Hello,

Our institute's research ship needs a work-class remotely operated vehicle (ROV) for science dives to 6,000 m. It will film, pick things up and bring samples home. We need one vehicle a year.

It hangs straight from our umbilical, without a cage. The umbilical is 21.4 mm thick and steel-armoured, and carries 3 kV three-phase power and two single-mode fibres. The ship can feed 35 kW down it. In a swell the lift point may see three times the vehicle's weight.

The hangar leaves 4.2 m of length, 2.4 m of width and 3.6 m of height over everything, with the arm folded. We would like no more than 3,200 kg in air. The ship supplies the deck chocks.

Down there it must hold its place in a one-knot current from any side. It needs a seven-function arm that carries 90 kg at full stretch, reaches at least 2.1 m from its shoulder, and can put its catch into the vehicle's own containers. From each dive we want 140 litres of water from at least eight places, as well as sediment cores, rocks, and small animals kept apart from one another. The sampling gear should come off in one piece between cruises.

If power or the data link fails, the thrusters must stop, the arm must keep its hold, and the vehicle should drift up by itself.

This is a premium machine: losing it would cost far more than building it well. A marine metalworking shop will make it. Their lathe swings no more than about 275 mm, and a single vehicle can't pay for moulds or dies.

Regards,
Head of marine operations

**Design reasoning**

**What 6,000 m and one umbilical ask for**

At 6,000 m the sea presses with about 610 bar. Anything hollow must flood, be filled with oil, or be a real pressure vessel. The other hard case is at the surface: 3,600 kg × 3 × 9.81 = 106 kN at the lift point.

**Three tiers, light over heavy**

Foam goes on top, machinery in the middle and sampling gear below, so the vehicle rights itself. The gear for cores, rocks and animals sits in a skid of its own that comes off with eight M16 bolts. The water samplers are over a metre tall, too tall for it, and hang on the frame. Building the skid into the frame would save a layer of tube, but the customer changes gear between cruises.

The frame is welded 6061 box, mostly 127 × 50.8 × 6.35 mm. The same sections in steel would weigh 2.9 times as much and need still more foam. Closed members have flood holes.

About 2.7 m³ of syntactic foam at 520 kg/m³ lifts 2.7 × (1,025 − 520) = 1,360 kg. It shrinks by 0.65 % at depth, so its M12 screws pass through sleeves of 25.4 mm bore and hang on rubber pads. That leaves 6.7 mm of play all round for up to 5.7 mm of movement.

**Hanging from the armour**

The armour is broomed out and potted in a cone, which load wedges tighter. Its socket screws into an eye on a 50 mm pin, which sees 106 kN / (2 × 1,960 mm²) = 27 MPa in shear. It bends at 53 kN × 26.3 mm / 12,270 mm³ = 114 MPa, where 316 yields at about 205. Two plates pass the load to four beams of 76 × 127 × 9.5 mm. Taken as simply supported, each sees 26.5 kN × 1.6 m / 4 = 10.6 kN·m, or 96 MPa, against about 110 for welded 6061. Their welded ends bring that down.

**Moving in a current**

Broadside, about 9 m² in one knot drags ½ × 1,025 × 1.2 × 9 × 0.51² ≈ 1.4 kN. Four level thrusters at 45° push in every direction. I estimate 900 N each, and 60 % of that in reverse: 2 × 900 × 0.71 × 1.6 = 2.0 kN sideways. Diagonally only two push: 900 × 1.6 = 1.44 kN. Thrusters square to the hull would leave only half of them working straight ahead or sideways. Three more lift. The side pair is canted 30°, so that on ascent its jets leave through the open sides of the foam tier.

A hydraulic drive at 60 % efficiency would need 25.5 / 0.6 = 42.5 kW for the same shaft power, more than the ship can send. Each propeller therefore sits on its own brushless motor, without gears: 29 N·m at 1,200 rpm is 3.6 kW. The motor runs in oil that a sprung diaphragm holds just above sea pressure. Dry, its 7.5 mm case would see about 700 MPa. Two angular-contact bearings take the thrust.

**Power and electronics**

The transformer would need a huge pressure vessel, so it stands in an oil-filled tank with 9.5 mm walls and its own compensator. It gives 600 V DC.

The drives and the controls need air. They go into two titanium cans of 273 mm, the largest the lathe takes. With a 31.75 mm wall, 610 bar gives √3 × 61 × 136.5² / (136.5² − 104.8²) = 257 MPa in the plain tube and about 300 at the wider seal bore. Aluminium 6061 yields at 276, so it fails there; grade 5 titanium yields above 800. Heat leaves through shoes pressed against the bottom of the can.

All seven thrusters, the pump and the electronics together take (25.5 + 4 + 1.4) / 0.9 = 34 kW, if no more than a tenth is lost on the way.

**An arm for 90 kg**

The links are 1,050, 616, 159 and 525 mm, or 2.35 m when stretched. An electric elbow would need a gear of about 45:1 behind one of the thruster motors, and a brake. Oil at 210 bar does the work directly.

- **Lift:** the load asks 90 × 9.81 × 2.35 = 2.08 kN·m when level. The 63/28 cylinder pulls 52.5 kN on a 71 mm lever there, 3.7 kN·m. At 30° below level it would give 2.4 against 1.8. The arm's own weight takes about 0.5 more, so almost nothing would be left for friction. The stroke of 135 mm therefore ends the travel at 20° below level, where the lever is 55 mm and gives 2.9 against 2.0. With the arm's 0.5 that leaves 0.4, and I put friction at 0.3. The stretched jaw still comes down 2.35 × sin 20° = 0.80 m below the shoulder, almost to the level of the shoe's foot, and the elbow takes it lower.
- **Elbow:** it turns 160°, too far for a cylinder and crank, so it is a vane actuator. 2,032 mm² × 21 MPa × 37 mm = 1.58 kN·m, against 1.15 from the load.
- **Wrist pitch and yaw:** they share their parts and give 0.78 kN·m, against 0.60 and 0.46. The limb's own weight and friction are still to be added here and at the elbow.
- **Swing:** at its weaker end, 19.8 kN × 23.6 mm = 467 N·m. The load asks 90 × 9.81 × 2.47 × sin 5° = 190 in a 5° list.
- **Roll:** an orbital motor is rated at 170 N·m here, so a full load may hang 0.19 m off its axis.
- **Jaw:** a piston in the roll spindle closes two fingers.

The arm swings 95° inboard, over basket and corers.

**Sampling and looking**

Six bought 12-litre bottles hang in the stern rack. Four pumped tubes of about 23 litres stand at the sides. Six jars on a turntable keep animals apart. A basket and three corers take the rest. There is also a tub, but its lid is screwed on and opens only on deck. Camera pan, camera tilt and turntable use bought 30 N·m gearmotors; the 2.3 kg camera asks only a few newton-metres.

**Making one vehicle**

Members are sawn and drilled in jigs. Deck, roof and floor plates are cut by laser, with windows to save mass. Cradles are milled from plate, and round housings are turned from bar or tube in two chuckings. The propellers have twisted blades, so they are investment cast in A356; printed patterns save the die. The ducts are printed solid in PETG, standing on their inlets. Valves, cylinders, cameras, sonar and connectors are bought for the depth.

**Cables and hoses**

Each kind of connector has its own key. The arm's hoses run as one bundle on its starboard side and bend about each joint's axis. A bight behind the pedestal holds the slack. Earth straps join the termination, the transformer tank and the skid to the frame.

**Assembly and service**

Weld and paint the frames, clamp in the thrusters, then fit the bay, the foam with the stern rack, the skid, the arm, and last the camera head, side samplers and termination. A thruster leaves by its cradle cap, and a can's electronics slide out with the connector cap. The outer two bottles must come off before the rack does.

**Check against the brief**

- **Depth, 6,000 m:** to be tested, with the cans at 763 bar and plugs in place of their 700-bar connectors and relief valves.
- **Size:** met. 3.73 × 2.12 × 3.27 m, of 4.2 × 2.4 × 3.6, over folded arm, side samplers, bottom shoe and termination. Your chocks must hold the runners more than 250 mm up, to clear the shoe.
- **Mass, 3,200 kg:** missed. It weighs about 3,600 kg with its oil, 1,400 of it foam. The crane must be checked for this. The changes below add to it, so the lift point must be worked out again, with catch and sampled water aboard. Can your ship take that, or which gear may stay ashore?
- **Lift, three times the weight:** pin and beams hold on paper at 3,600 kg; lift plates, welds and socket still need their sums, and a proof pull is to be done.
- **Power, 35 kW:** to be tested. The sum of 34 kW leaves little room, and if more is lost than I assume, the drives must be held back at full thrust.
- **One-knot current:** to be tested, since thrust and drag are estimates. Diagonally the thrust barely equals the broadside drag, and the umbilical's drag isn't counted. More thrust within the 35 kW must be worked out before release.
- **Reach:** met, 2.35 m against 2.1, with seven functions.
- **90 kg at full stretch:** to be tested. On paper the lift has the torque down to 20° below level, with 0.1 kN·m over on estimates. Elbow and wrist have it for the load alone, so their sums must be finished before release. A full load also tilts the vehicle. Grip and structure await a load test. I estimate 85 MPa at the pedestal's welds, of 110, under the 2.75 kN·m of load and arm. If the jaw is caught fast, the lift cylinder's full pull makes that 52.5 kN × 80 mm = 4.2 kN·m. If the jaw is pressed down on something hard, the full push makes it 65.5 kN × 80 mm = 5.2 kN·m. Its pins bear this: the longest bends at about 620 MPa and yields at 1,000. The pedestal doesn't, for its welds would see 85 × 5.2 / 2.75 = 161 MPa. It needs stronger sections, to be worked out for the full push and the full pull at any swing.
- **Water:** met, about 164 litres from ten places, against 140 from eight. Cores, rocks and separate animals each have their place.
- **Gear off in one piece:** partly met. The skid does, with the arm on it, but the side samplers and the bottle rack come off separately. Will that do between cruises? A common frame would add mass.
- **Failure:** partly met. Losing the link cuts thrusters and pump, and lock valves hold the arm, but vanes and roll motor creep under load. The load test must also show, with the pump off for as long as an ascent takes, how far the arm sags and whether the jaw keeps its grip. The empty vehicle floats by about 10 kg, to be set in a tank. With a heavier catch it sinks and needs the umbilical, so there the drift upward is missed. A drop weight that lets go when power or link fails must outweigh, in water, the heaviest catch and the slack umbilical that hangs from the vehicle, less those 10 kg. It needs about its own weight in foam, and a locking pin on deck. Its size, its release and the room for that foam are still to be worked out. I put the umbilical at roughly 1 kg per metre in water, so the winch must haul in as the vehicle rises.
- **Lathe and dies:** the cans fit, 273 of 275 mm. Propellers, tank, tub and turntable are wider, so the shop must confirm that it can mill them. No piece needs a die of its own.
- **Cost:** not costed.

Other weak spots: a full load at full stretch puts 3.4 kN·m about the lift point, more than the lifters can counter, so the bow dips until the load is drawn in. How far is still to be calculated; if the arm can't work like that, the vehicle needs more foam above or lead below. The aft lifter's downward jet ends on the deck plate, which costs thrust on ascent; the plate, the beam there and the turntable below must make way for it.

The stronger pedestal, the drop weight, the added thrust and the free way for the aft lifter's jet are not yet in the model that follows. All must be in before we release it for building.

design.py (build123d, millimetres) builds the pieces and their assembly, and ends with product, the parts list, where each made piece names the folder of its shop programs. Its other words: bodies: what moves as one, the first standing still; joins: how the copies of a body hold; joints: a tree, each at 0 in the pose drawn; loops: pins that close a linkage; cables: drawn only; order: each copy with the way it comes from, and how far; show: about six seconds of the product at work; stands: false if it is held, hung or bolted down; mounted: what a wall, door or bench holds; yearly: how many are made in a year; spec: the ratings, loads, sizes and flows of such a product; drives: what moves each axis; tools: tool points with their payload; balances: it walks, flies, swims or balances; tolerances: datums, sizes and fits that matter, by piece. Part 1 of 7:

FILE: design.py
"""An electric work-class ROV for 6,000 m, with seven thrusters and a seven-function hydraulic arm.

The bow is -x, port is -y. Three tiers: foam, machinery bay and science skid.
"""

import math
from collections import defaultdict

from build123d import *


def sin(degrees):
    return math.sin(math.radians(degrees))


def cos(degrees):
    return math.cos(math.radians(degrees))


def tan(degrees):
    return math.tan(math.radians(degrees))


# ---------------------------------------------------------------- Stock and fasteners

RAIL_W, RAIL_H = 50.8, 127
RAIL = (RAIL_W, RAIL_H, 6.35)  # box sections: width, height, wall
LIFT_BEAM = (76.2, RAIL_H, 9.53)  # 82 MPa at its welds in a 3 g snatch
SLOPE = (RAIL_W, 139.7, 6.35)
TUBE_W = 50.8
TUBE = (TUBE_W, TUBE_W, 4.76)
RUNNER_H = 76.2
RUNNER = (TUBE_W, RUNNER_H, 4.76)
STRUT = (25.4, 25.4, 3.2)
RACK_W = 44.45
RACK = (RACK_W, RACK_W, 3.2)
SHEET, LIGHT_PLATE, BRACKET_PLATE, PLATE, ARM_PLATE, HEAVY_PLATE = 4.76, 6.35, 9.53, 12.7, 15.88, 19.05

PITCH = {3: 0.5, 4: 0.7, 5: 0.8, 6: 1, 8: 1.25, 10: 1.5, 12: 1.75, 16: 2, 24: 3, 27: 3, 36: 4}
CLEARANCE = {3: 3.4, 4: 4.5, 5: 5.5, 6: 6.6, 8: 9, 10: 11, 12: 13.5, 16: 17.5}
HEAD = {3: 5.5, 4: 7, 5: 8.5, 6: 10, 8: 13, 10: 16, 12: 18, 16: 24}  # ISO 4762
KEY = {3: 2.5, 4: 3, 5: 4, 6: 5, 8: 6, 10: 8, 12: 10, 16: 14}
COUNTERBORE = {5: 10, 6: 11, 8: 15, 10: 18, 12: 20}
WASHER = {6: (6.4, 12, 1.6), 8: (8.4, 16, 1.6), 10: (10.5, 20, 2), 12: (13, 24, 2.5), 16: (17, 30, 3)}  # ISO 7089
NUT = {6: (10, 5.2, 7), 8: (13, 6.8, 9.2), 16: (24, 14.8, 19.6)}  # ISO 7040: across flats, hexagon, height
PORT, PORT_PITCH, PORT_DEPTH = 16, 1.5, 12  # M16 x 1.5 bulkhead connectors and oil ports
CONNECTORS = {  # thread and pitch, sleeve, length with its plug; each kind has its own key
    "Connector": (PORT, PORT_PITCH, 26, 50),
    "Motor connector": (PORT, PORT_PITCH, 26, 50),
    "Power connector": (27, 2, 42, 70),
    "Hybrid connector": (27, 2, 42, 70),
    "Inlet connector": (36, 2, 56, 110),
}
HOSE_FITTINGS = {"Oil fitting": 30, "Hose tail": 45, "Hose nipple": 12}  # how far each stands out
LEAD_IN = 0.5
PLAY = 0.05  # comes off the shaft of a slip fit
PRESS, DOWEL_FIT, BEARING_FIT = 0.05, 0.03, 0.01  # interference of a turned pin, of a dowel, and of a bearing's inner ring (k5)
GROOVE_W, GROOVE_DEPTH = 1.2, 0.78  # of an O-ring's groove, in cords

# ---------------------------------------------------------------- Main frame

HALF_W = 850
SKID_Z, DECK_Z, FOAM_Z, TOP_Z = 250, 980, 2070, 2850
FRONT_X, STERN_X, LIFT_X = -1130, 1300, 25
NOSE_ANGLE = 41
SIDE_Y, INNER_Y = HALF_W - RAIL_W / 2, HALF_W - RAIL_W
DECK_TOP, ROOF_Z, FOAM_TOP = DECK_Z + RAIL_H, FOAM_Z - RAIL_H, TOP_Z - RAIL_H
BAY_FLOOR, BAY_ROOF = DECK_TOP + PLATE, ROOF_Z - PLATE
NOSE_DEPTH = SLOPE[1] / cos(NOSE_ANGLE)
NOSE_X = FRONT_X - (TOP_Z - NOSE_DEPTH - FOAM_Z) / tan(NOSE_ANGLE)
NOSE_POST_X, RECESS_POST_X, STERN_POST_X = -1384, -838, STERN_X - RAIL_H / 2
RECESS_X, NOSE_SEAM_X = RECESS_POST_X + RAIL_H / 2, NOSE_POST_X + RAIL_H / 2
FRONT_BEAM_X, STERN_BEAM_X, LAMP_BEAM_X, MID_BEAM_X = FRONT_X + RAIL_W / 2, STERN_X - RAIL_W / 2, -1650, 400
DRAIN, SMALL_DRAIN, DRAIN_INSET = 16, 7, 30
TIE_SLOTS, TIE_SLOT, TIE_SLOT_Z, TIE_OFFSET = (-170, 360), (80, 16), 25, 8
BEAM_HOLE_PITCH = 185
SLEEVE = (19.05, 2.7)  # welded in where a bolt passes a box beam
BEAM_BOLTS_Y = (245, 550, 700)
# The foam shrinks by 0.65 % at 610 bar. It is glued into a fore and an aft raft, whose screws move by up to 5.7 in their sleeves and hang on rubber; the straps between the rafts slide.
FOAM_SLEEVE, FOAM_PAD, FOAM_PAD_SET, STRAP_HOLE = (31.75, 3.18), (13, 44, 12), 10, 20
PAD_WASHER, STRAP_WASHER = (13, 44, 4), (10.5, 30, 2.5)  # DIN 440 and ISO 7093
SKID_BOLTS_X, SKID_SLEEVE, POST_CAP = (-200, 200, 850), (25.4, 3.96), 31.75  # a fourth pair goes into the caps of the bow posts
WINDOW_PITCH, WINDOW, WINDOW_R, WINDOW_LAND = 130, 104, 14, 16  # lightening windows in the plates
PLATE_Y = 795
DECK_SEAM_X, ROOF_SEAM_X, FLOOR_SEAM_X = 311, -51, -60
JUNCTION_POST_X, JUNCTION_POST_W = -475, 50.8
GUSSET = (160, 140)

LIFT_GAP, LIFT_PLATE_W, LIFT_EYE_Z, LIFT_PIN, LIFT_EYE, LIFT_EAR = 63.5, 300, 2930, 50, 50.3, 60
LIFT_PIN_HEAD, LIFT_KEEPER_R = 8, 34  # a screw through the head keeps the pin from turning
LIFT_BEAMS_X = tuple(LIFT_X + side * (LIFT_GAP / 2 + HEAVY_PLATE + LIFT_BEAM[0] / 2) for side in (-1, 1))
TERMINATION_D, TERMINATION_CAP, TERMINATION_TOP = 82, 130, 335  # heights are above the lift pin
SOCKET_FOOT, SOCKET_THREAD, THREAD_RELIEF = 145, (80, 2), 4.15  # M80 x 2
CONE_BASE, CONE_NECK, CONE_L, BELL_MOUTH, BELL_L, BELL_R = 58, 27, 96, 52, 86, 300  # the basket for the broomed armour, and the mouth that it bends over
EYE_D, EYE_FOOT, EYE_SHOULDER, EYE_TOP, EYE_ROOM, EYE_FLOOR, EYE_BUSH = 100, -55, 70, 180, 70, 85, (LIFT_PIN, 55, 60)
CORE_EXIT, CORE_HOLE, CORE_DROP_Y, EYE_LOCK_Z = 100, 25, 100, 165
UMBILICAL = 21.4
EYE_BOND_Z, EYE_BOND_FLAT, ARMOUR_HOLE, LIFT_BOND = 66, 48, (8, 125), (-92, 2880)  # earth studs, and the way out for a tail of the armour
LUG_W, LUG_T, LUG_REACH, LUG_TUBE, LUG_BARREL = 13, 2, 23.5, (5.5, 7.5), 11  # 16 mm2, M8

# ---------------------------------------------------------------- Thrusters; z runs from the propeller's plane toward the jet

PROP_D, PROP_PITCH, PROP_HUB, PROP_HUB_L, BLADES = 296, 300, 70, 50, 4
BLADE_ROWS = ((28, 44, 13), (70, 72, 9), (110, 96, 6), (152, 108, 4.5))  # radius, chord, thickness along the axis
BLADE_EDGE, BLADE_FILLET = 2.4, 2
DUCT_D, DUCT_BORE, DUCT_IN, DUCT_OUT = 340, 300, -75, 55
MOTOR_D, STATOR_D, STATOR_BORE, AIR_GAP, STACK = 165.1, 150, 116, 0.8, 80
CASE_FRONT, CASE_REAR, SPIGOT, STACK_REAR = -92, -272, 25, -212
TAIL_END, THRUSTER_END = -305, -347
PROP_SHAFT, MAIN_SHAFT, ROTOR_SEAT, TAIL_SHAFT = 20, 25, 32, 20
MAIN_BEARING, TAIL_BEARING = (25, 52, 15), (20, 47, 14)  # 7205 and 6204
MAIN_BEARING_Z, TAIL_BEARING_Z, SEAL_SEAT_Z, SHAFT_END = -110, -264, -45, -270
PROP_KEY = (6, 28)  # DIN 6885 A
ENCODER_D, ENCODER_Z, ENCODER_SCREW_R = 70, -273, 30
THRUSTER_PLUG_Z, THRUSTER_PLUG_R, LEAD_HOLE_R = -289, 80, 46
CASE_SCREW_INSET, DUCT_SCREW_R, TAIL_SCREW_R, SPINNER_SEAT = 9, 66, 68, 39
THRUSTER_CLAMP_Z, THRUSTER_STAND = -185, 185
# Oil is filled in at 20 C until the spring stands at its fitted length, gauged through the cap's hole; the diaphragm then has room both ways.
THRUSTER_SPRING = dict(wire=3.2, outer=44, active_coils=2.5, free_length=56, fitted_length=24)  # 0.2 bar

LEVEL_THRUSTER_Z, VECTOR_ANGLE = BAY_ROOF - THRUSTER_STAND, 45
FORE_THRUSTER, AFT_THRUSTER = (-870, 350), (1110, 480)
SIDE_LIFTER, SIDE_LIFTER_Z, AFT_LIFTER_X, AFT_LIFTER_Z = (-640, 612), 2760, 750, 2790
LIFTER_CANT = 30  # on ascent the side jets leave through the recesses' open sides, between top and mid rail
MOUNT_W, MOUNT_H = 320, 320
SIDE_LIFTER_BEAM_X, AFT_LIFTER_BEAM_X = (x + THRUSTER_STAND + PLATE + RAIL_W / 2 for x in (SIDE_LIFTER[0], AFT_LIFTER_X))

# ---------------------------------------------------------------- Foam: syntactic, 0.52 g/cm3

FOAM_DENSITY, FOAM_INSERT = 0.52, 45
FOAM_H = FOAM_TOP - FOAM_Z - 2
FOAM_Y, CORE_Y, RECESS_Y = HALF_W - LIGHT_PLATE, 200, 440
FORE_FOAM_X, STRAP_X, AFT_FOAM_X = -410, 100, 1170
NOSE_FOAM_X, NOSE_FOAM_FOOT, NOSE_RELIEF = NOSE_SEAM_X, FRONT_X + 10, (60, 125)  # its top edge is cut back for the lifter's duct
STRAP_W, STRAP_END_W, STRAP_SCREWS = 114, 200, (65, 295)
TRIM_FOAM, TRIM_FOAM_AT, TRIM_BOLTS = (340, 310, 265), (1250, 635), ((-90, -80), (-90, 80))
# With its oil the vehicle floats by some 10 kg and lies level within 2 degrees; the lead sets both.
CROWN_FOAMS = {  # between the top beams: size and places
    "Crown foam": ((285, 780, 125), ((-620, 0), (-247, -395), (-247, 395))),
    "Narrow crown foam": ((215, 780, 125), [*((x, y) for x in (-950, 263, 1124) for y in (-395, 395)), (-1240, -395)]),  # the last bears the arm
    "Square crown foam": ((450, 450, 125), ((680, -550), (680, 550))),
}
TRIM_WEIGHT, TRIM_WEIGHTS_AT, TRIM_WEIGHT_BOLTS = (100, 200, 53), ((980, 340), (1090, 340), (1200, 340)), ((0, -60), (0, 60))

# ---------------------------------------------------------------- Machinery bay

CRADLE_FOOT, CRADLE_EAR, CRADLE_GAP = 18, 20, 2
# The ears' screws, how far they stand off what is held, the ears' rim beyond them, the cap's wall and the fillets. A thruster's cradle stands in its jet, so it is slim.
STOUT_CRADLE, SLIM_CRADLE, SLIM_NECK = (10, 29, 12, 14, 10), (8, 22, 9, 8, 8), 30
WIDE_CRADLE, NARROW_CRADLE = 63.5, 38.1
CAN_D, CAN_L, CAN_STAND = 273.05, 700, 232  # the largest whose caps the lathe swings
CAN_WALL = 31.75  # 610 bar gives 257 MPa at the bore and the 763 bar proof test 321: factors of 3.2 and 2.6 on Ti-6Al-4V
CAN_SEAL, CAN_SEALS_Z, CAN_LEAD_IN = 220, (-8, -16), 2
CAN_CAP_D, CAN_CAP, CAN_SPIGOT, CAN_SCREW_R = 272, 45, 22, 128
CAN_PORT_R, CAN_PORTS, CAN_PORT_PITCH, SUPPLY_PORT, SUPPLY_ANGLE, SUPPLY_ROOM = 82, 10, 24, 6, 102, 8
CAN_THREAD, CAN_VENT_R, LEAK_PROBE, LEAK_PROBE_R = 27, 70, (10, 16), 98  # the screws still hold a cap when both its O-rings have left the bore
CAN_CRADLES_Z, LINER, LINER_SET = (120, CAN_L - 120), 6, 4.8  # the rubber follows the can, whose radius shrinks by 0.25 at depth
CONTROL_CAN, POWER_CAN = (311, -690), (60, -300)  # the port face of each
TRAY_W, TRAY_L, TRAY_NECK, TRAY_Y, TRAY_LIP, TRAY_BEND, TRAY_GUIDE_T = 178, 630, 96, -42, 45, 6.35, 8
TRAY_STATIONS = tuple(-115 - 108 * k for k in range(5))
GAP_PAD, GAP_PAD_SET, GAP_PAD_ANGLE = 2, 1.6, 55  # between a heat shoe and the can's wall
YOKE_R, YOKE_ARCH, YOKE_GAP, PLUNGER, PLUNGER_ANGLE = 100, 81, 150, (12, 22, 1.3), 30  # thread, body, and the ball as fitted
MODULE_SCREW_X, BOARD_SIZE, BOARD_HOLES, STANDOFF = 82, (150, 96), (138, 84), 10
LOOM_W, LOOM_Y = 90, 62  # the leads lie side by side over the modules and under the yokes
COMP_D, COMP_BORE, COMP_L, COMP_CAP, COMP_SCREW_R, COMP_CROWN = 177.8, 152.4, 250, 14, 83.5, 130
COMP_ROW_X, COMP_PITCH, COMP_FACE_Y, COMP_STAND = 171, 220, -700, 145
LOW_COMP_X, LOW_COMP_STAND = -283, 360
COMP_SPRING = dict(wire=8, outer=110, active_coils=8, free_length=340, fitted_length=123)  # 0.55 bar full, 0.25 bar after 1.9 l
MAIN_COMP, MAIN_COMP_D, MAIN_COMP_H, MAIN_COMP_FOOT = (-690, -530), 366, 467, 150
GYRO, GYRO_STAND = (700, -640), 250
PUMP_D, PUMP_STAND, PUMP_AT, PUMP_L = 228.6, 160, (1040, 740), 720
TANK_AT, TANK_D, TANK_H, TANK_FLANGE, TANK_FOOT, TANK_PORT_R = (-260, 260), 508, 310, 580, 250, 170
# The tank's 37 l of oil shrink by 2.1 l at depth and swell by 0.8 l in 30 K on deck. Its compensator is filled to 4.5 l of 6, and the relief valve guards the lid.
TANK_COMP, TANK_COMP_D, TANK_COMP_H, TANK_COMP_FOOT = (500, 470), 250, 360, 105
TANK_SCREW_R, TANK_SCREWS = 274, 24
GASKET, GASKET_SET = 2, 1.6
BOX = (225, 330, 90)
BOX_WALL, BOX_FLOOR, BOX_PANE, BOX_SCREW_X, BOX_SCREW_Y = 18, 18, 10, 67, (-65, 30, 125)
BOX_LID_PITCHES = (2, 3)  # of the lid's screws, from the middle of each side to its corner
WINDOW_BOX_Z, WHITE_BOX = 1198, (845, -610, 1247)

# ---------------------------------------------------------------- Side samplers and stern rack

SAMPLER_X, SAMPLER_Y, SAMPLER_Z = (-905, 1050), 965, 1370
SAMPLER_D, SAMPLER_WALL, SAMPLER_L, SAMPLER_FOOT, SAMPLER_DOME = 177.8, 4.76, 1095, 45, 55
SAMPLER_BANDS, BAND_W, BAND_T, UPRIGHT_W = (1537, 2047), 20, 1.52, 30
SAMPLER_SCREW_X, SAMPLER_VALVE_Y, TRIGGER_L = 60, -35, 215
SAMPLER_SEAL, SAMPLER_SPIGOT, SAMPLER_LEAD_IN, FERRULE_L, SAMPLER_PUMP, SAMPLER_PUMP_Y = 171, 20, 1, 50, (38, 110), 35
ROD_SEAL, BLEED_Y, BLEED_SEAT = (21, 2.5), 62, (20, 28)  # the O-ring under the stem; the spot face for the bleed valve, and its height
VALVE_STEM, VALVE_STEM_Z, VALVE_HANDLE_Y = 8, (141, 149), (16, 28)  # the drain valve's square stem
RACK_X, RACK_Z, RACK_TOP = 1660, 1990, 2840
BOTTLE_X, BOTTLE_Y, BOTTLES, BOTTLE_D, BOTTLE_Z, BOTTLE_L = 1422, 690, 6, 140, 1770, 1030
BOTTLE_BAR_X, BOTTLE_BARS_Z, BOTTLE_BAR_H = 1325, (2250, 2630), 76.2
BOTTLE_SCREW_Y, BOTTLE_PLATE, BOTTLE_BAND = 88, 10, (15, 1)  # the screws go in from aft, beside the bottle
RELEASE_D, RELEASE_OUT, RELEASE_Z, RELEASE_SCREW_Z = 64, 45, (-215, -45), 20  # trips the bottles
RACK_BOLT_Y = 4 * BEAM_HOLE_PITCH

# ---------------------------------------------------------------- Skid

SKID_FRONT = -1420
RUNNER_TOP, SKID_ROOF = SKID_Z + RUNNER_H, DECK_Z - TUBE_W
SKID_FLOOR, SKID_HANGER = SKID_Z + TUBE_W + PLATE, SKID_ROOF - PLATE
SKID_POSTS_X = (-340, 510, STERN_X - TUBE_W / 2)
BOW_POST_X, BOW_RAIL_Z = -815, 615
BRACES_X = ((-255, 420), (1173, 588))  # foot and head
CROSS_BRACE_Y = (750, 330)
PEDESTAL_Z, PEDESTAL_T, PEDESTAL_X, PEDESTAL_POST_X, PEDESTAL_INNER_Y, PEDESTAL_BAR_Z = 644, 25.4, (-1280, -895), -1096, -620, 487
STRUT_REACH, STRUT_DROP = 75, 105
# Inboard, the pedestal's plate reaches aft to the bow post, and its inner posts stand on a beam under the floor.
# With 1.5 kN and 2.75 kN m at any swing its welds see 85 MPa at most, of the 110 that they yield at
SHELF_X, SHELF_Y = (-1520, -1090), 520
SHELF_Z = SKID_FLOOR + RUNNER_H + BRACKET_PLATE
BASKET, BASKET_AT, BASKET_T, BASKET_BEND = (340, 560, 190), (-1330, 20), SHEET, 6.35
CORERS, NOZZLE_AT, CORER_D, CORER_WALL, CORER_L = ((-1445, 360), (-1325, 360), (-1445, 475)), (-1325, 475), 76, 3, 300  # the arm takes them from straight above
TUB_AT, TUB_D, TUB_WALL, TUB_H, TUB_FLOOR, TUB_LEG, TUB_LEG_R = (-880, -380), 390, 10, 400, 25, 76, 130
CAROUSEL_AT, CAROUSEL_D, CAROUSEL_H, CAROUSEL_DISC = (900, -250), 730, 460, 25
SPACER_TUBE = (19.05, 4.76)
CAROUSEL_POST_D, CAROUSEL_POST_R, CAROUSEL_POSTS, SHROUD_D, SHROUD_WALL, SHROUD_SEAT = 38.1, 343, 6, 630, 5, 5
JAR_D, JAR_R, JARS, JAR_DISC, RISER = 150, 212, 6, 15, 150
JAR_LIFT, SCREEN, SCREEN_GRIP = 2, (60, 2), 0.1  # the suction lifts the jar under the ports against the lid; a screen keeps the catch in it
HATCH, HATCH_RIM, HATCH_SCREW_R, DECK_HATCH = 175, (220, 10), 98, 190  # the jars lift out one by one, through the lid and the deck
LEAD_CHANNEL, LEAD_CHANNEL_R, LEAD_CHANNEL_ANGLE, CAROUSEL_BOLT_ANGLES = (26, 18), 95, 60, (0, 240)
SUCTION_AT, SUCTION_STAND = (440, -560), 250
ALTIMETER_AT, ALTIMETER_WINDOW = (190, -470), 140  # the window in the floor clears its beam
SKID_BOND = (160, 530)  # an earth strap joins skid and deck here
SHOE_AT, SHOE_W, SHOE_L, SHOE_ANGLE, SHOE_FIN_X = (-903, -700, 113), 152.4, 245, 38, (-1300, -890)
SHOE_SCREWS_X, SHOE_LIP, SHOE_DRAIN, SHOE_DRAIN_PITCH = (-1240, -1020), 50, 12, 85

# ---------------------------------------------------------------- Arm

SWING_AT, SWING_RANGE = (-1305, -740), (-95, 25)
SHOULDER_REACH, SHOULDER_Z, UPPER_ARM, FOREARM_OFFSET, FOREARM = 120, 830, 1050, 140, 600
WRIST_LINK, GRIP, WRIST_YAW_POSE = 159, 525, 52
PIVOT, PIVOT_BUSH = 30, (30, 34, 26, 42)  # bore, outside, length, flange
# Vane actuators: outer, chamber and hub radius, width, journal, square end, bush, the covers' screws, corner radius, angle of the probe, its magnet ring
ELBOW = dict(outer=74, chamber=53, hub=21, width=63.5, journal=35, square=27, bush=(35, 39, 16, 47), screws=16, screw_r=65, corner=10, probe=22.5, magnet=(54, 66), fork=ARM_PLATE, skin=ARM_PLATE)
WRIST = dict(outer=62, chamber=41, hub=15, width=50.8, journal=25, square=19, bush=(25, 28, 11.5, 35), screws=12, screw_r=53, corner=8, probe=30, magnet=(40, 68), fork=ARM_PLATE, skin=0)
VANE_COVER, VANE_W, ABUTMENT, FORK_GAP, PROBE_R = 19.05, 14, 28, 1.7, 28
PILOT, PILOT_LAND, PILOT_FIT = 5, 6, 0.02  # each cover's spigot takes half the vane's side load: 49 kN and 92 MPa at the elbow
CHAMBER_BAND, COVER_BAND = 0.013, 0.01  # plus or minus, on rim and seat, which each piece has cut from one zero
VANE_PLAY = 0.1  # between each cover and the ends of vane and hub, whose seals bridge it
COVER_SCREW, ELBOW_SUNK = 8, 12  # at 210 bar a screw carries 11 kN at most, half of what it yields at
PORT_PAD, ELBOW_PORT_Y, WRIST_PORT_ANGLE = (82, 76), 25, 60  # the elbow's ports look down the inside of the upper arm, where nothing sweeps
ARM_ANODE, ARM_ANODE_AT, ELBOW_ANODE_X, WRIST_ANODE_X = (30, 12, 5), (85, 540), -60, -42  # diameter, height and web; one on each link
ARM_GAP = ELBOW["width"] + 2 * VANE_COVER
ARM_W = ARM_GAP + 2 * ARM_PLATE
ARM_FRONT, ARM_BELLY, BELLY_Z, POCKET_DEPTH, ARM_BACK_T = 58, 150, (365, 724), 6, 3.04
ARM_SPACER, ARM_SUNK = 25.4, 8.5
ARM_TIES, TIE_W, TIE_T = {"Lower arm tie": 600, "Upper arm tie": 910}, 9, 1.3
ARM_SPACERS = (*((ARM_BELLY - ARM_BACK_T - ARM_SPACER / 2, z) for z in (490, 680)), (-40, 690))
# The hoses run up the starboard side as one bundle, three deep. Where its middle lies to starboard of the arm's
HOSE, LIFT_HOSE, LEAD, LANE = 6, 9, 4, 6.4
BUNDLE_ON_ARM, BUNDLE_ON_FOREARM, BUNDLE_PAST_ELBOW, BUNDLE_PAST_WRIST, BUNDLE_PAST_BASE = 77, 61, 110, 90, 95
HOSE_SLOTS, HOSE_CLIP_AT, FOREARM_TIES = ((-48, 75), (-18, 315), (14, 740)), (32, 92), (-170, -330)  # the starboard side's pockets that go right through
LIFT_CRANK, LIFT_CRANK_ANGLE, LIFT_ANCHOR = 80, 30, (85, 427)
LIFT_RAM = dict(bore=63, rod=28, tube=73, closed=355, stroke=135, pin=30, eye=56, eye_w=33)  # its stroke ends the travel 20 degrees below level; lower down the lever is too short for a full load
SWING_CRANK, SWING_CRANK_ANGLE, SWING_ANCHOR = 55, -55, (325, -50)
SWING_RAM = dict(bore=40, rod=20, tube=50, closed=275, stroke=100, pin=25, eye=46, eye_w=25)
SLEEVE_PLAY = 0.4  # at each side of a cylinder's rear eye; the acetal sleeves grow with warmth and water
BASE_Z, BASE_GAP = PEDESTAL_Z + PEDESTAL_T, ARM_W - 2 * HEAVY_PLATE
BASE_X, BASE_Y, BASE_BOLTS = (45, 355), (-105, 85), tuple((x, y) for x in (125, 285) for y in (40, -50))
BASE_POST, BASE_WEB_X, BASE_WEB_W = 60, 95, 63.5  # the web takes the side load of the swung arm
BASE_NOTCH, BASE_HOSE_HOLE = (84, 33), (200, 10)  # the notch lets the arm swing inboard
CHEEK, HUB_R, HUB_LUG, HUB_NOSE, HUB_H, HUB_SLOT_X = 31.75, 32, 22, 33.8, BASE_GAP - 4.2, -25.5
HUB_Z = BASE_Z + HEAVY_PLATE + 2.1
CHEEK_BOLTS, CHEEK_DOWELS, CHEEK_DOWEL = ((28, -98), (58, -68)), ((20, -68), (58, -108)), (16, 95)  # the dowels carry the arm's moment
FOREARM_D, FOREARM_WALL, FOREARM_TOP, HEAD_BLOCK, HEAD_SCREWS = 101.6, 6.35, 62, (112, 76.2), (84, 44)
WRIST_STACK = WRIST["width"] + 2 * VANE_COVER
TAIL_W, TAIL_L, TAIL_ROWS, TAIL_ACROSS = WRIST_STACK + 2 * FORK_GAP, 95, (72, 87), 13
TAIL_DOWEL = (10, 26)  # two in each fork and cheek carry the wrist's moment: 15 kN each at 780 N m
FORK_CLEAR, CLEVIS_TOP = WRIST["outer"] + 2, 111
ROLL_D, ROLL_TAIL_W, ROLL_BEARING, ROLL_SEAL = 114, 56, (50, 80, 16), (60, 80, 8)  # 7010; the narrow tail passes the yaw hoses at both ends of its swing
ROLL_MOTOR_D, ROLL_MOTOR_L, ROLL_MOTOR_FACE = 90, 138, 246  # an orbital motor of the OMP 100 class, with its four-bolt face
MOTOR_SPIGOT, MOTOR_BOLT_CIRCLE, MOTOR_LUG, MOTOR_SHAFT, MOTOR_KEY, MOTOR_PORTS_S = (44.4, 4), 82.55, 17, (25, 44), (8, 7, 32), (165, 201)  # DIN 6885 A
UNION_SKIRT, UNION_FRONT, UNION_NOSE, UNION_SEAL, UNION_SEALS_S = 16, 288, (60, 8), (42, 53, 4.15), (256, 269, 282)  # feeds the jaw's oil into the spindle
ROLL_BEARING_S, ROLL_FRONT, ROLL_SCREW_R, ROLL_SCREWS, SPINDLE_FRONT, SPINDLE_FLANGE_R = 305, 340, 51, 6, 368, 42.5
ROLL_ROOM, ROLL_ROOM_S, ROLL_MAGNET = 73, 299.5, (50.1, 66, 5)  # between union and bearings
JAW_BORE, JAW_ROD, JAW_PISTON_S, JAW_PIN_S, JAW_STROKE, JAW_TONGUE = 38, 18, 326, 394, 14, 8.4
ROD_NECK, ROD_LEAD_IN = 16.5, 15  # the tongue passes the gland's O-ring untouched; the cone behind it, its edge polished round, opens the ring (ISO 3601-2)
GLAND_D = 39.2  # the piston's O-ring passes the gland's seat and the oil groove untouched
PALM_BASE, PALM_SLOT, PALM_T, PALM_SCREWS = 14, 22.6, 43, (38, 60)
FINGER_PIVOT, FINGER_LEVER, FINGER_T, FINGER_TIP = (40, 430), (15, 423), 22, 552
JAW_PIN, JAW_EYE, JAW_LINK_W, FINGER_PIN_L = 10, 10.1, 20, 40
OIL_WAY, OIL_WAY_L, OIL_MOUTH, OIL_MOUTH_L, OIL_PLUG_L = 3, 34, 4, 40, 3.6  # drilled in the spindle
JAW_LINK = math.hypot(FINGER_LEVER[0], FINGER_LEVER[1] - JAW_PIN_S)

# ---------------------------------------------------------------- Cameras, lamps and sensors

GEARMOTOR_D, GEARMOTOR_L, GEARMOTOR_FOOT, GEARMOTOR_HOLES, OUTPUT_L, OUTPUT_SCREW_R = 90, 128, 12, 90, 14, 22
GEARMOTOR_H = GEARMOTOR_L + OUTPUT_L
PAN_AT, TILT_DROP, PAN_BEND, CAMERA_D, CAMERA_L, CAMERA_SCREW = (-1330, 580), 135, 10, 76, 190, 60  # outboard of both bow thrusters' jets
CAMERA_PAD = 42
TILT_FOOT_Y = CAMERA_PAD + PLATE + GEARMOTOR_H


# ================================================================ Modelling helpers

UP, DOWN, FORE, AFT, TO_PORT, TO_STARBOARD = (0, 0, 1), (0, 0, -1), (-1, 0, 0), (1, 0, 0), (0, -1, 0), (0, 1, 0)
ABOVE, BELOW = (Align.CENTER, Align.CENTER, Align.MIN), (Align.CENTER, Align.CENTER, Align.MAX)
SIDES = (-1, 1)


def facing(at, way=UP, x=None):
    """A place whose z points along way."""
    return Location(Plane(origin=at, z_dir=way, x_dir=x))


def circle_of(radius, count, z=0, way=UP, start=0):
    """Places on a bolt circle."""
    return [facing((radius * cos(a), radius * sin(a), z), way) for a in (start + 360 * k / count for k in range(count))]


def round_about(radius, z, angles):
    """Places on a cylinder that face outward."""
    return [facing((radius * cos(a), radius * sin(a), z), (cos(a), sin(a), 0)) for a in angles]


def on_level(points, z=0, way=UP):
    return [facing((x, y, z), way) for x, y in points]


def corners(width, height):
    return [(a * width / 2, b * height / 2) for a in SIDES for b in SIDES]


def shape(points, plane=Plane.XY):
    """A face from its corners (x, y); a third number rounds that corner."""
    with BuildSketch() as sketch:
        Polygon(*[p[:2] for p in points], align=None)
        for x, y, radius in (p for p in points if len(p) == 3):
            fillet(sketch.vertices().sort_by_distance((x, y, 0))[0], radius)
    face = sketch.sketch.faces()[0]
    return plane * (face if face.normal_at().Z > 0 else -face)


def mirrored(half):
    """An outline that is symmetric about x = 0, from its right half."""
    return [*half, *[(-p[0], *p[1:]) for p in reversed(half) if p[0]]]


class Keen(tuple):
    """A corner of a turned outline that seals, and so stays sharp."""


def eased(outline):
    """A turned outline (radius, z) with a lead-in chamfer on each outside square corner."""
    sense = sum(a[0] * b[1] - b[0] * a[1] for a, b in zip(outline, [*outline[1:], outline[0]]))
    points = []
    for before, corner, after in zip([outline[-1], *outline], outline, [*outline[1:], outline[0]]):
        into, onward = Vector(corner[:2]) - Vector(before[:2]), Vector(after[:2]) - Vector(corner[:2])
        square = len(corner) == len(after) == 2 and abs(into.dot(onward)) < 1e-6 and min(into.length, onward.length) > 2.4 * LEAD_IN
        small_bore = corner[0] < 9 and (into + onward).Y * sense < 0
        if square and corner[0] > 0 and not small_bore and not isinstance(corner, Keen) and into.cross(onward).Z * sense > 0:
            points += [tuple(Vector(corner) + way.normalized() * LEAD_IN)[:2] for way in (-into, onward)]
        else:
            points.append(corner)
    return points


def turn(outline, grooves=()):
    """Revolves an outline (radius, z) about z; a third number is the radius of an arc up to that point. Grooves: (r0, r1, z0, z1)."""
    points = eased(outline)
    with BuildSketch(Plane.XZ) as section:
        with BuildLine():
            for a, b in zip(points, [*points[1:], points[0]]):
                RadiusArc(a[:2], b[:2], b[2]) if len(b) == 3 else Line(a[:2], b)
        make_face()
        for r0, r1, z0, z1 in grooves:
            with Locations(((r0 + r1) / 2, (z0 + z1) / 2)):
                Rectangle(abs(r1 - r0), abs(z1 - z0), mode=Mode.SUBTRACT)
    revolve(section.sketch, Axis.Z)


def turned(outline, grooves=()):
    with BuildPart() as piece:
        turn(outline, grooves)
    return piece.part


def sleeve(bore, outside, z0, z1):
    """The outline of a plain ring."""
    return [(bore / 2, z0), (outside / 2, z0), (outside / 2, z1), (bore / 2, z1)]


def stepped(start, steps):
    """The outline of a solid shaft, from its steps (diameter, where it ends)."""
    starts = [start, *(end for _, end in steps)]
    return [(0, start), *((d / 2, z) for (d, end), begin in zip(steps, starts) for z in (begin, end)), (0, starts[-1])]


def seal_groove(diameter, z, cord, inward=True):
    """The groove of an O-ring that seals on that diameter with 22 % squeeze."""
    return (diameter / 2, diameter / 2 + (-1 if inward else 1) * GROOVE_DEPTH * cord, z - GROOVE_W * cord / 2, z + GROOVE_W * cord / 2)


def drill(places, diameter, depth):
    with Locations(*places):
        Cylinder(diameter / 2, depth, align=BELOW, mode=Mode.SUBTRACT)


def tap(places, size, depth):
    """Blind tapped holes; the tap drill goes three pitches deeper."""
    drill(places, size, depth)
    drill(places, size - PITCH[size], depth + 3 * PITCH[size])


def counterbore(places, size, sunk, depth):
    drill(places, CLEARANCE[size], depth)
    drill(places, COUNTERBORE[size], sunk)


def port(places, depth, size=PORT, pitch=PORT_PITCH):
    """Ports with a fine thread, drilled on through the wall."""
    drill(places, size, depth if depth < PORT_DEPTH + 8 else PORT_DEPTH + 2 * pitch)
    drill(places, size - pitch, depth)


def seal_seat(places, diameter, depth, lead_in):
    """The bore that a plug's O-ring seals in. Its lead-in is wider than the ring, at the chamfer mill's 30 degrees"""
    drill(places, diameter, depth)
    with Locations(*places):
        Cone(diameter / 2, diameter / 2 + lead_in, lead_in / tan(30), align=BELOW, mode=Mode.SUBTRACT)


def hose_port(places, depth):
    """Ports M10 x 1, drilled on through the wall at 5 mm."""
    for diameter, deep in ((10, 9), (9, 11), (5, depth)):
        drill(places, diameter, deep)


def rod(place, diameter, length, mode=Mode.ADD):
    with Locations(place):
        Cylinder(diameter / 2, length, align=ABOVE, mode=mode)


def block(x, y, z, mode=Mode.ADD):
    """A box between two values on each axis."""
    with Locations((sum(x) / 2, sum(y) / 2, sum(z) / 2)):
        Box(*(abs(b - a) for a, b in (x, y, z)), mode=mode)


def box_tube(section, x0, x1, start=0, end=0):
    """Box section along x, its ends mitred about y by those angles."""
    width, height, wall = section
    lean0, lean1 = tan(start) * height / 2, tan(end) * height / 2
    side = [(x0 - lean0, -height / 2), (x1 - lean1, -height / 2), (x1 + lean1, height / 2), (x0 + lean0, height / 2)]
    extrude(shape(side, Plane.XZ), amount=width / 2, both=True)
    block((x0 - height, x1 + height), (wall - width / 2, width / 2 - wall), (wall - height / 2, height / 2 - wall), Mode.SUBTRACT)


def member(section, x0, x1, start=0, end=0, drains=(), drain=DRAIN):
    """A free-flooding frame member with drain holes through both side walls."""
    with BuildPart() as tube:
        box_tube(section, x0, x1, start, end)
        if drains:
            drill([facing((x, section[0] / 2, 0), TO_STARBOARD) for x in drains], drain, section[0])
    return tube.part


def pipe(diameter, wall, length):
    with BuildPart() as tube:
        with BuildSketch():
            Circle(diameter / 2)
            Circle(diameter / 2 - wall, mode=Mode.SUBTRACT)
        extrude(amount=length)
    return tube.part


def bent_strip(points, thickness, radius, plane):
    """The section of a bent sheet: points run along its middle; radius is the inside one."""
    runs = [(Vector(b) - Vector(a)).normalized() for a, b in zip(points, points[1:])]
    faces = {side: [] for side in SIDES}
    for at, into, onward in zip(points, [runs[0], *runs], [*runs, runs[-1]]):
        left, bend = Vector(0, 0, 1).cross(into + onward) / (1 + into.dot(onward)), into.cross(onward).Z
        for side, face in faces.items():
            corner = tuple(Vector(at) + left * side * thickness / 2)[:2]
            face.append((*corner, radius + thickness * (side * bend < 0)) if abs(bend) > 1e-6 else corner)
    return shape(faces[1] + faces[-1][::-1], plane)


# ================================================================ Main frame

FIXINGS = defaultdict(list)  # for each plate, the holes (x, y, diameter) that the equipment on it needs


def windows(outline, name, openings):
    """Centres of the lightening windows that keep clear of the plate's rim, fixings and openings."""
    xs, ys = ([p[k] for p in outline] for k in (0, 1))
    counts = [int((max(v) - min(v) - 40) // WINDOW_PITCH) for v in (xs, ys)]
    grid = [[(max(v) + min(v)) / 2 + WINDOW_PITCH * (k - (n - 1) / 2) for k in range(n)] for v, n in zip((xs, ys), counts)]
    face, reach = shape(outline), WINDOW / 2 + WINDOW_LAND

    def free(x, y):
        gaps = (math.hypot(max(abs(x - a) - WINDOW / 2, 0), max(abs(y - b) - WINDOW / 2, 0)) - d / 2 for a, b, d in (*FIXINGS[name], *openings))
        return all(gap > WINDOW_LAND for gap in gaps) and all(face.is_inside((x + a, y + b, 0)) for a, b in corners(2 * reach, 2 * reach))

    return [(x, y) for x in grid[0] for y in grid[1] if free(x, y)]


def mounting_plate(name, outline, thickness=PLATE, openings=(), lightened=True):
    """A plate in the vehicle's x and y, with round openings (x, y, diameter) and the holes of its equipment."""
    holes = (*openings, *FIXINGS[name])
    with BuildPart() as plate:
        with BuildSketch():
            add(shape(outline))
            for diameter in {d for _, _, d in holes}:
                with Locations(*[(x, y) for x, y, d in holes if d == diameter]):
                    Circle(diameter / 2, mode=Mode.SUBTRACT)
            if lightened:
                with Locations(*windows(outline, name, openings)):
                    RectangleRounded(WINDOW, WINDOW, WINDOW_R, mode=Mode.SUBTRACT)
        extrude(amount=thickness)
    return plate.part


def span(x0, x1, y0=-PLATE_Y, y1=PLATE_Y):
    return [(x0, y0, 6), (x1, y0, 6), (x1, y1, 6), (x0, y1, 6)]


def make_nose_rail():
    return member(RAIL, NOSE_X + RAIL_H / 2 / tan(NOSE_ANGLE), NOSE_SEAM_X, start=NOSE_ANGLE - 90, drains=(-1448,))


def make_top_rail():
    return member(RAIL, NOSE_SEAM_X, STERN_X, drains=(-1091, RECESS_POST_X, -157, 540, STERN_POST_X))


def make_gusset():
    """In the corner between the top rail and the post ahead of the recess."""
    with BuildPart() as gusset:
        extrude(shape([(0, 0), (-GUSSET[0], 0), (0, -GUSSET[1])]), amount=LIGHT_PLATE)
    return gusset.part


def side_rail(bolts=(), screws=()):
    with BuildPart() as rail:
        box_tube(RAIL, FRONT_X, STERN_X - RAIL_H)
        drill([facing((STRAP_X - 10, RAIL_W / 2, 0), TO_STARBOARD)], DRAIN, RAIL_W)
        with BuildSketch(Plane.XZ):
            with Locations(*[(x, TIE_SLOT_Z) for x in TIE_SLOTS]):
                SlotOverall(*TIE_SLOT)  # for the harness ties
        extrude(amount=RAIL_W, both=True, mode=Mode.SUBTRACT)
        if bolts:
            drill(on_level([(x, 0) for x in bolts], RAIL_H / 2), SKID_SLEEVE[0], RAIL_H)
        if screws:
            drill([facing((x, -RAIL_W / 2, 0), TO_PORT) for x in screws], 6, RAIL[2])
    return rail.part


def make_deck_rail():
    return side_rail((BOW_POST_X, *SKID_BOLTS_X))


def make_mid_rail():
    return side_rail(screws=[JUNCTION_POST_X])


def make_front_post():
    height = ROOF_Z - DECK_TOP
    return member(RAIL, 0, height, drains=(DRAIN_INSET, height - DRAIN_INSET))


def make_stern_post():
    height = FOAM_Z - DECK_Z
    return member(RAIL, 0, height, drains=(125, height - 125))


def make_upper_post():
    height = FOAM_TOP - FOAM_Z
    return member(RAIL, 0, height, drains=(60, height - 60))


def make_nose_slope():
    length = (TOP_Z - NOSE_DEPTH / 2 - FOAM_Z) / sin(NOSE_ANGLE)
    return member(SLOPE, 0, length, start=-NOSE_ANGLE, end=90 - NOSE_ANGLE, drains=(60, 365, 805))


NOSE_POST_Z = TOP_Z - (NOSE_POST_X - NOSE_X) * tan(NOSE_ANGLE)


def make_nose_post():
    height = FOAM_TOP - NOSE_POST_Z
    return member(RAIL, 0, height, start=NOSE_ANGLE, drains=(DRAIN_INSET, height - DRAIN_INSET))


def cross_beam(bolts=(), section=RAIL, sleeve=FOAM_SLEEVE):
    with BuildPart() as beam:
        box_tube(section, -INNER_Y, INNER_Y)
        drill([facing((k * BEAM_HOLE_PITCH, section[0] / 2, 0), TO_STARBOARD) for k in range(-4, 5)], SLEEVE[0], section[0])
        if bolts:
            drill(on_level([(side * y, 0) for y in bolts for side in SIDES], RAIL_H / 2), sleeve[0], RAIL_H)
    return beam.part


def make_cross_beam():
    return cross_beam()


def make_top_beam():
    return cross_beam(BEAM_BOLTS_Y)


def make_lamp_beam():
    return cross_beam(BEAM_BOLTS_Y[::2], sleeve=SLEEVE)


def make_lift_beam():
    """No bolt passes its flanges near the lift plates."""
    return cross_beam(BEAM_BOLTS_Y[1:], LIFT_BEAM)


def make_short_sleeve():
    return pipe(*SLEEVE, RAIL_W)


def make_long_sleeve():
    return pipe(*SLEEVE, RAIL_H)


def make_foam_sleeve():
    return pipe(*FOAM_SLEEVE, RAIL_H)


def make_rack_boss():
    """Tapped M12."""
    return make_ring(12, SLEEVE[0], RAIL_W)


def make_deck_sleeve():
    return pipe(*SKID_SLEEVE, RAIL_H)


def make_skid_sleeve():
    return pipe(*SKID_SLEEVE, TUBE_W)


def make_fore_deck_plate():
    return mounting_plate("Fore deck plate", span(FRONT_X, DECK_SEAM_X - 1))


def make_aft_deck_plate():
    return mounting_plate("Aft deck plate", span(DECK_SEAM_X + 1, STERN_X), openings=[(CAROUSEL_AT[0] + JAR_R, CAROUSEL_AT[1], DECK_HATCH)])


def make_fore_roof_plate():
    (x, y), tongue, root = PAN_AT, 80, 110
    outline = [*span(FRONT_X, ROOF_SEAM_X - 1), (FRONT_X, y + root, 20), (x - tongue, y + tongue, 20), (x - tongue, y - tongue, 20), (FRONT_X, y - root, 20)]
    return mounting_plate("Fore roof plate", outline, openings=[(SIDE_LIFTER[0] + 20, side * (SIDE_LIFTER[1] + 13), 280) for side in SIDES])


def make_aft_roof_plate():
    return mounting_plate("Aft roof plate", span(ROOF_SEAM_X + 1, STERN_X), openings=[(AFT_LIFTER_X, 0, DUCT_D), (LIFT_X, 620, 90)])


def make_nose_plate():
    return mounting_plate("Nose plate", span(LAMP_BEAM_X + 12, FRONT_BEAM_X - 12), openings=[(x, side * y, FOAM_PAD[1] + 16) for x, y in FOAM_BOLTS["Nose foam"] for side in SIDES])


def make_lift_plate():
    """Its ear is round about the pin, so that the termination swings."""
    half, eye = LIFT_PLATE_W / 2, LIFT_EYE_Z - ROOF_Z
    with BuildPart() as plate:
        with BuildSketch():
            add(shape(mirrored([(half, 0), (half, TOP_Z - ROOF_Z + 10)])))
            with Locations((0, eye)):
                Circle(LIFT_EAR)
            make_hull()
        extrude(amount=HEAVY_PLATE)
        drill(on_level([(0, eye)], HEAVY_PLATE), LIFT_EYE, HEAVY_PLATE)
        drill(on_level([(0, eye - LIFT_KEEPER_R)], HEAVY_PLATE), 5, HEAVY_PLATE)
        drill(on_level([(LIFT_BOND[0], LIFT_BOND[1] - ROOF_Z)], HEAVY_PLATE), 8, HEAVY_PLATE)
    return plate.part


def make_thruster_mount():
    """Hangs from a top beam; its origin lies behind the middle of the thruster's foot."""
    top = TOP_Z - AFT_LIFTER_Z - THRUSTER_CLAMP_Z - 12
    with BuildPart() as plate:
        extrude(shape(span(-MOUNT_W / 2, MOUNT_W / 2, top - MOUNT_H, top)), amount=PLATE)
        drill(on_level(cradle_feet(MOTOR_D, WIDE_CRADLE), PLATE), 10, PLATE)
    return plate.part


def make_side_thruster_mount():
    """Its origin lies behind the propeller; x runs outboard and y up. It is cut back round the top rail."""
    cant, top, rail = Rot(0, 0, LIFTER_CANT), TOP_Z - SIDE_LIFTER_Z - 12, (INNER_Y - SIDE_LIFTER[1] - 4, FOAM_TOP - SIDE_LIFTER_Z - 4)
    inner, edge = (cant * Pos(-MOUNT_W / 2, THRUSTER_CLAMP_Z - 40)).position, HALF_W - SIDE_LIFTER[1] - 2
    foot = [(inner.X - 45, inner.Y + 90, 30), (inner.X, inner.Y, 10), (edge, inner.Y + (edge - inner.X) * tan(LIFTER_CANT), 10)]
    with BuildPart() as plate:
        extrude(shape([(inner.X - 45, top, 6), *foot, (edge, rail[1], 6), (*rail, 6), (rail[0], top, 6)]), amount=PLATE)
        drill([cant * Pos(x, THRUSTER_CLAMP_Z + z, PLATE) for x, z in cradle_feet(MOTOR_D, WIDE_CRADLE)], 10, PLATE)
    return plate.part


def make_junction_post():
    with BuildPart() as bar:
        block((0, FOAM_Z - DECK_Z - 24), (-JUNCTION_POST_W / 2, JUNCTION_POST_W / 2), (-PLATE / 2, PLATE / 2))
        drill(on_level([(WINDOW_BOX_Z - DECK_Z - 12 + y, 0) for y in BOX_SCREW_Y], PLATE / 2), CLEARANCE[8], PLATE)
        drill(on_level([(ROOF_Z + RAIL_H / 2 - DECK_Z - 12, 0)], PLATE / 2), CLEARANCE[6], PLATE)
    return bar.part


def make_junction_stand():
    """An upright plate on the deck, in the coordinates of the box that it carries."""
    with BuildPart() as plate:
        extrude(shape([(BAY_FLOOR - WHITE_BOX[2], -150), (100, -150, 15), (100, 150, 15), (BAY_FLOOR - WHITE_BOX[2], 150)]), amount=PLATE)
        drill(on_level([(BOX_SCREW_X, y) for y in BOX_SCREW_Y], PLATE), CLEARANCE[8], PLATE)
    return plate.part


# The lift point. The umbilical's armour is broomed out in the socket's cone and potted, so that load wedges it tighter;
# the socket screws into an eye that swings on the lift pin, and the cores leave through the eye's side.
THREAD_R = SOCKET_THREAD[0] / 2
TERMINATION = ([(CONE_BASE / 2, SOCKET_FOOT), (THREAD_R, SOCKET_FOOT), (THREAD_R, EYE_TOP + 1), (TERMINATION_D / 2, EYE_TOP + 1), (TERMINATION_D / 2, TERMINATION_TOP - 34),
                (TERMINATION_CAP / 2, TERMINATION_TOP - 22), (TERMINATION_CAP / 2, TERMINATION_TOP - 8), (30, TERMINATION_TOP), (BELL_MOUTH / 2, TERMINATION_TOP),
                (CONE_NECK / 2, TERMINATION_TOP - BELL_L, -BELL_R), (CONE_NECK / 2, SOCKET_FOOT + CONE_L)],
               [(TERMINATION_D / 2, THREAD_R - 1.5, EYE_TOP + 1 - THREAD_RELIEF, EYE_TOP + 1)])
TERMINATION_EYE = ([(0, EYE_FOOT), (EYE_D / 2, EYE_FOOT), (EYE_D / 2, EYE_TOP), (THREAD_R, EYE_TOP), (THREAD_R, SOCKET_FOOT), (EYE_ROOM / 2, SOCKET_FOOT), (EYE_ROOM / 2, EYE_FLOOR), (0, EYE_FLOOR)],
                   [(THREAD_R, THREAD_R + 0.5, SOCKET_FOOT, SOCKET_FOOT + THREAD_RELIEF)])
TONGUE_FACE = LIFT_GAP / 2 - 0.5

EYE_BONDS = [facing((0, -EYE_BOND_FLAT, z), TO_PORT, way) for z, way in ((EYE_BOND_Z, FORE), (EYE_BOND_Z - 22, DOWN))]


def make_termination():
    return turned(*TERMINATION)


def make_termination_eye():
    with BuildPart() as eye:
        turn(*TERMINATION_EYE)
        for side in SIDES:
            block((side * TONGUE_FACE, side * EYE_D), (-EYE_D, EYE_D), (EYE_FOOT, EYE_SHOULDER), Mode.SUBTRACT)
        drill([facing((TONGUE_FACE, 0, 0), AFT)], EYE_BUSH[1], LIFT_GAP)
        drill(round_about(EYE_D / 2, CORE_EXIT, [90]), CORE_HOLE, EYE_D / 2)
        drill(round_about(EYE_D / 2, EYE_LOCK_Z, [270]), 6, EYE_D / 2)  # M6 for the set screw that locks the socket
        block((-EYE_D, EYE_D), (-EYE_D, -EYE_BOND_FLAT), (EYE_FOOT, ARMOUR_HOLE[1] - 20), Mode.SUBTRACT)
        tap(EYE_BONDS, 8, 13)
        drill(round_about(EYE_D / 2, ARMOUR_HOLE[1], [270]), ARMOUR_HOLE[0], EYE_D / 2)
    return eye.part


def make_resin_cone():
    return turned([(UMBILICAL / 2, 0), ((CONE_BASE - PLAY) / 2, 0), ((CONE_NECK - PLAY) / 2, CONE_L), (UMBILICAL / 2, CONE_L)])


CIRCLIP = {25: (23.9, 1.2, 1.3), 50: (47, 2, 2.15)}  # DIN 471: groove, ring, groove width
CIRCLIP_LUGS = {25: (4.4, 3, 2, 4.2), 50: (6.9, 5.1, 2.5, 6.3)}  # lug, back, plier hole, gap


LIFT_PIN_GRIP = LIFT_GAP + 2 * HEAVY_PLATE + 0.2
LIFT_PIN_R = (LIFT_PIN - PLAY) / 2
LIFT_EYE_PIN = ([(0, -LIFT_PIN_HEAD), (LIFT_KEEPER_R + 6, -LIFT_PIN_HEAD), (LIFT_KEEPER_R + 6, 0), (LIFT_PIN_R, 0), (LIFT_PIN_R, LIFT_PIN_GRIP + 7), (0, LIFT_PIN_GRIP + 7)], [(LIFT_PIN_R, CIRCLIP[LIFT_PIN][0] / 2, LIFT_PIN_GRIP, LIFT_PIN_GRIP + CIRCLIP[LIFT_PIN][2])])


def make_lift_pin():
    with BuildPart() as pin:
        turn(*LIFT_EYE_PIN)
        drill(on_level([(LIFT_KEEPER_R, 0)]), CLEARANCE[5], LIFT_PIN_HEAD)
    return pin.part


# ================================================================ Foam

FOAM_BLOCKS = {  # square blocks, bought to size: x from, x to, width
    "Fore side foam": (FORE_FOAM_X, STRAP_X, FOAM_Y - CORE_Y),
    "Aft side foam": (STRAP_X, AFT_FOAM_X, FOAM_Y - CORE_Y),
    "Recess foam": (RECESS_X, FORE_FOAM_X, 2 * RECESS_Y),
    "Fore core foam": (FORE_FOAM_X, LIFT_X - LIFT_GAP / 2 - HEAVY_PLATE - 4, 2 * CORE_Y),
    "Mid core foam": (LIFT_X + LIFT_GAP / 2 + HEAVY_PLATE + 4, AFT_LIFTER_X - THRUSTER_STAND, 2 * CORE_Y),
    "Stern foam": (AFT_FOAM_X, STERN_X - 2, 1280),
}
FOAM_BOLTS = {"Fore side foam": ((LIFT_BEAMS_X[0], 550), (LIFT_BEAMS_X[0], 700)), "Aft side foam": ((MID_BEAM_X, 550), (AFT_LIFTER_BEAM_X, 550)),
              "Nose foam": ((FRONT_BEAM_X, 245), (FRONT_BEAM_X, 550))}
NOSE_FOAM = [(NOSE_FOAM_FOOT, -FOAM_H / 2), (RECESS_X, -FOAM_H / 2), (RECESS_X, FOAM_H / 2 - NOSE_RELIEF[1]), (RECESS_X - NOSE_RELIEF[0], FOAM_H / 2), (NOSE_FOAM_X, FOAM_H / 2), (NOSE_FOAM_X, (NOSE_FOAM_FOOT - NOSE_FOAM_X) * tan(NOSE_ANGLE) - FOAM_H / 2)]
CHEEK_FOAM_X = RECESS_POST_X - RAIL_H / 2 - 5
CHEEK_FOAM = [(x, z - FOAM_TOP) for x, z in ((NOSE_FOAM_X + 2, FOAM_TOP - 2), *((x, TOP_Z + 3 - (x - NOSE_X) * tan(NOSE_ANGLE)) for x in (NOSE_FOAM_X + 2, -930)), (CHEEK_FOAM_X, FOAM_Z + 14),
                                              (CHEEK_FOAM_X, FOAM_TOP - GUSSET[1] - 4), (CHEEK_FOAM_X - GUSSET[0] - 2, FOAM_TOP - 2))]


def foam_inserts(name):
    """Threaded inserts (places, size). They lie top and bottom, so that one block serves port and, turned over, starboard."""
    if name not in FOAM_BOLTS:
        return []
    half, strap_x = FOAM_BLOCKS[name][2] / 2, STRAP_X + math.copysign(STRAP_SCREWS[0], sum(FOAM_BLOCKS[name][:2]))
    return [([facing((x, y - CORE_Y - half, side * FOAM_H / 2), (0, 0, side)) for x, y in FOAM_BOLTS[name] for side in SIDES], 12),
            ([facing((strap_x, half, side * STRAP_SCREWS[1]), TO_STARBOARD) for side in SIDES], 10)]


def make_foam_block(name):
    x0, x1, width = FOAM_BLOCKS[name]
    with BuildPart() as foam:
        block((x0, x1), (-width / 2, width / 2), (-FOAM_H / 2, FOAM_H / 2))
        for places, size in foam_inserts(name):
            drill(places, size, FOAM_INSERT)
    return foam.part


def make_crown_foam(name):
    with BuildPart() as foam:
        Box(*CROWN_FOAMS[name][0], align=ABOVE)
    return foam.part


NOSE_INSERTS, TRIM_INSERTS = on_level([(x, y - PLATE_Y / 2) for x, y in FOAM_BOLTS["Nose foam"]], FOAM_H / 2), on_level(TRIM_BOLTS, 0, DOWN)


def make_nose_foam():
    with BuildPart() as foam:
        extrude(shape(NOSE_FOAM, Plane.XZ), amount=PLATE_Y / 2, both=True)
        drill(NOSE_INSERTS, 12, FOAM_INSERT)
    return foam.part


def make_cheek_foam():
    with BuildPart() as foam:
        extrude(shape(CHEEK_FOAM), amount=FOAM_Y - PLATE_Y)
    return foam.part


def make_trim_foam():
    with BuildPart() as foam:
        Box(*TRIM_FOAM, align=ABOVE)
        drill(TRIM_INSERTS, 12, FOAM_INSERT)
    return foam.part


def make_foam_strap():
    top, end, waist = FOAM_H / 2 - 1, STRAP_END_W / 2, STRAP_W / 2
    with BuildPart() as strap:
        extrude(shape(mirrored([(end, -top, 3), (end, 40 - top, 10), (waist, 100 - top, 40), (waist, top - 100, 40), (end, top - 40, 10), (end, top, 3)])), amount=LIGHT_PLATE)
        drill(on_level(corners(2 * STRAP_SCREWS[0], 2 * STRAP_SCREWS[1]), LIGHT_PLATE), STRAP_HOLE, LIGHT_PLATE)
    return strap.part


# ================================================================ Side samplers and stern rack

# They are built as pumped water samplers, filled on deck. At the chosen place a pump flushes the tube from foot to dome;
# when it stops, sprung non-return valves shut both ends. With the bleed valve on the dome open, the drain valve gives up the sample.
SAMPLER_OUT = SAMPLER_Y - HALF_W  # from the frame's side to the sampler's axis
SHELF_REACH = SAMPLER_OUT + SAMPLER_D / 2


def make_sampler_bracket():
    """x runs outboard from the frame's side, y up from the shelf's top."""
    foot, knee = DECK_Z + 5 - SAMPLER_Z, -BRACKET_PLATE
    with BuildPart() as bracket:
        with BuildSketch():
            add(shape([(0, foot), (16, foot), (SHELF_REACH - 4, knee - 20), (SHELF_REACH - 4, knee), (UPRIGHT_W, knee), (UPRIGHT_W, FOAM_Z - 4 - SAMPLER_Z, 8), (0, FOAM_Z - 4 - SAMPLER_Z)]))
            add(shape([(UPRIGHT_W, knee - 28, 10), (UPRIGHT_W, foot + 95, 8), (SHELF_REACH - 34, knee - 28, 10)]), mode=Mode.SUBTRACT)
        extrude(amount=BRACKET_PLATE)
        drill(on_level([(UPRIGHT_W / 2, z - SAMPLER_Z) for z in SAMPLER_BANDS], BRACKET_PLATE), 6, BRACKET_PLATE)
    return bracket.part
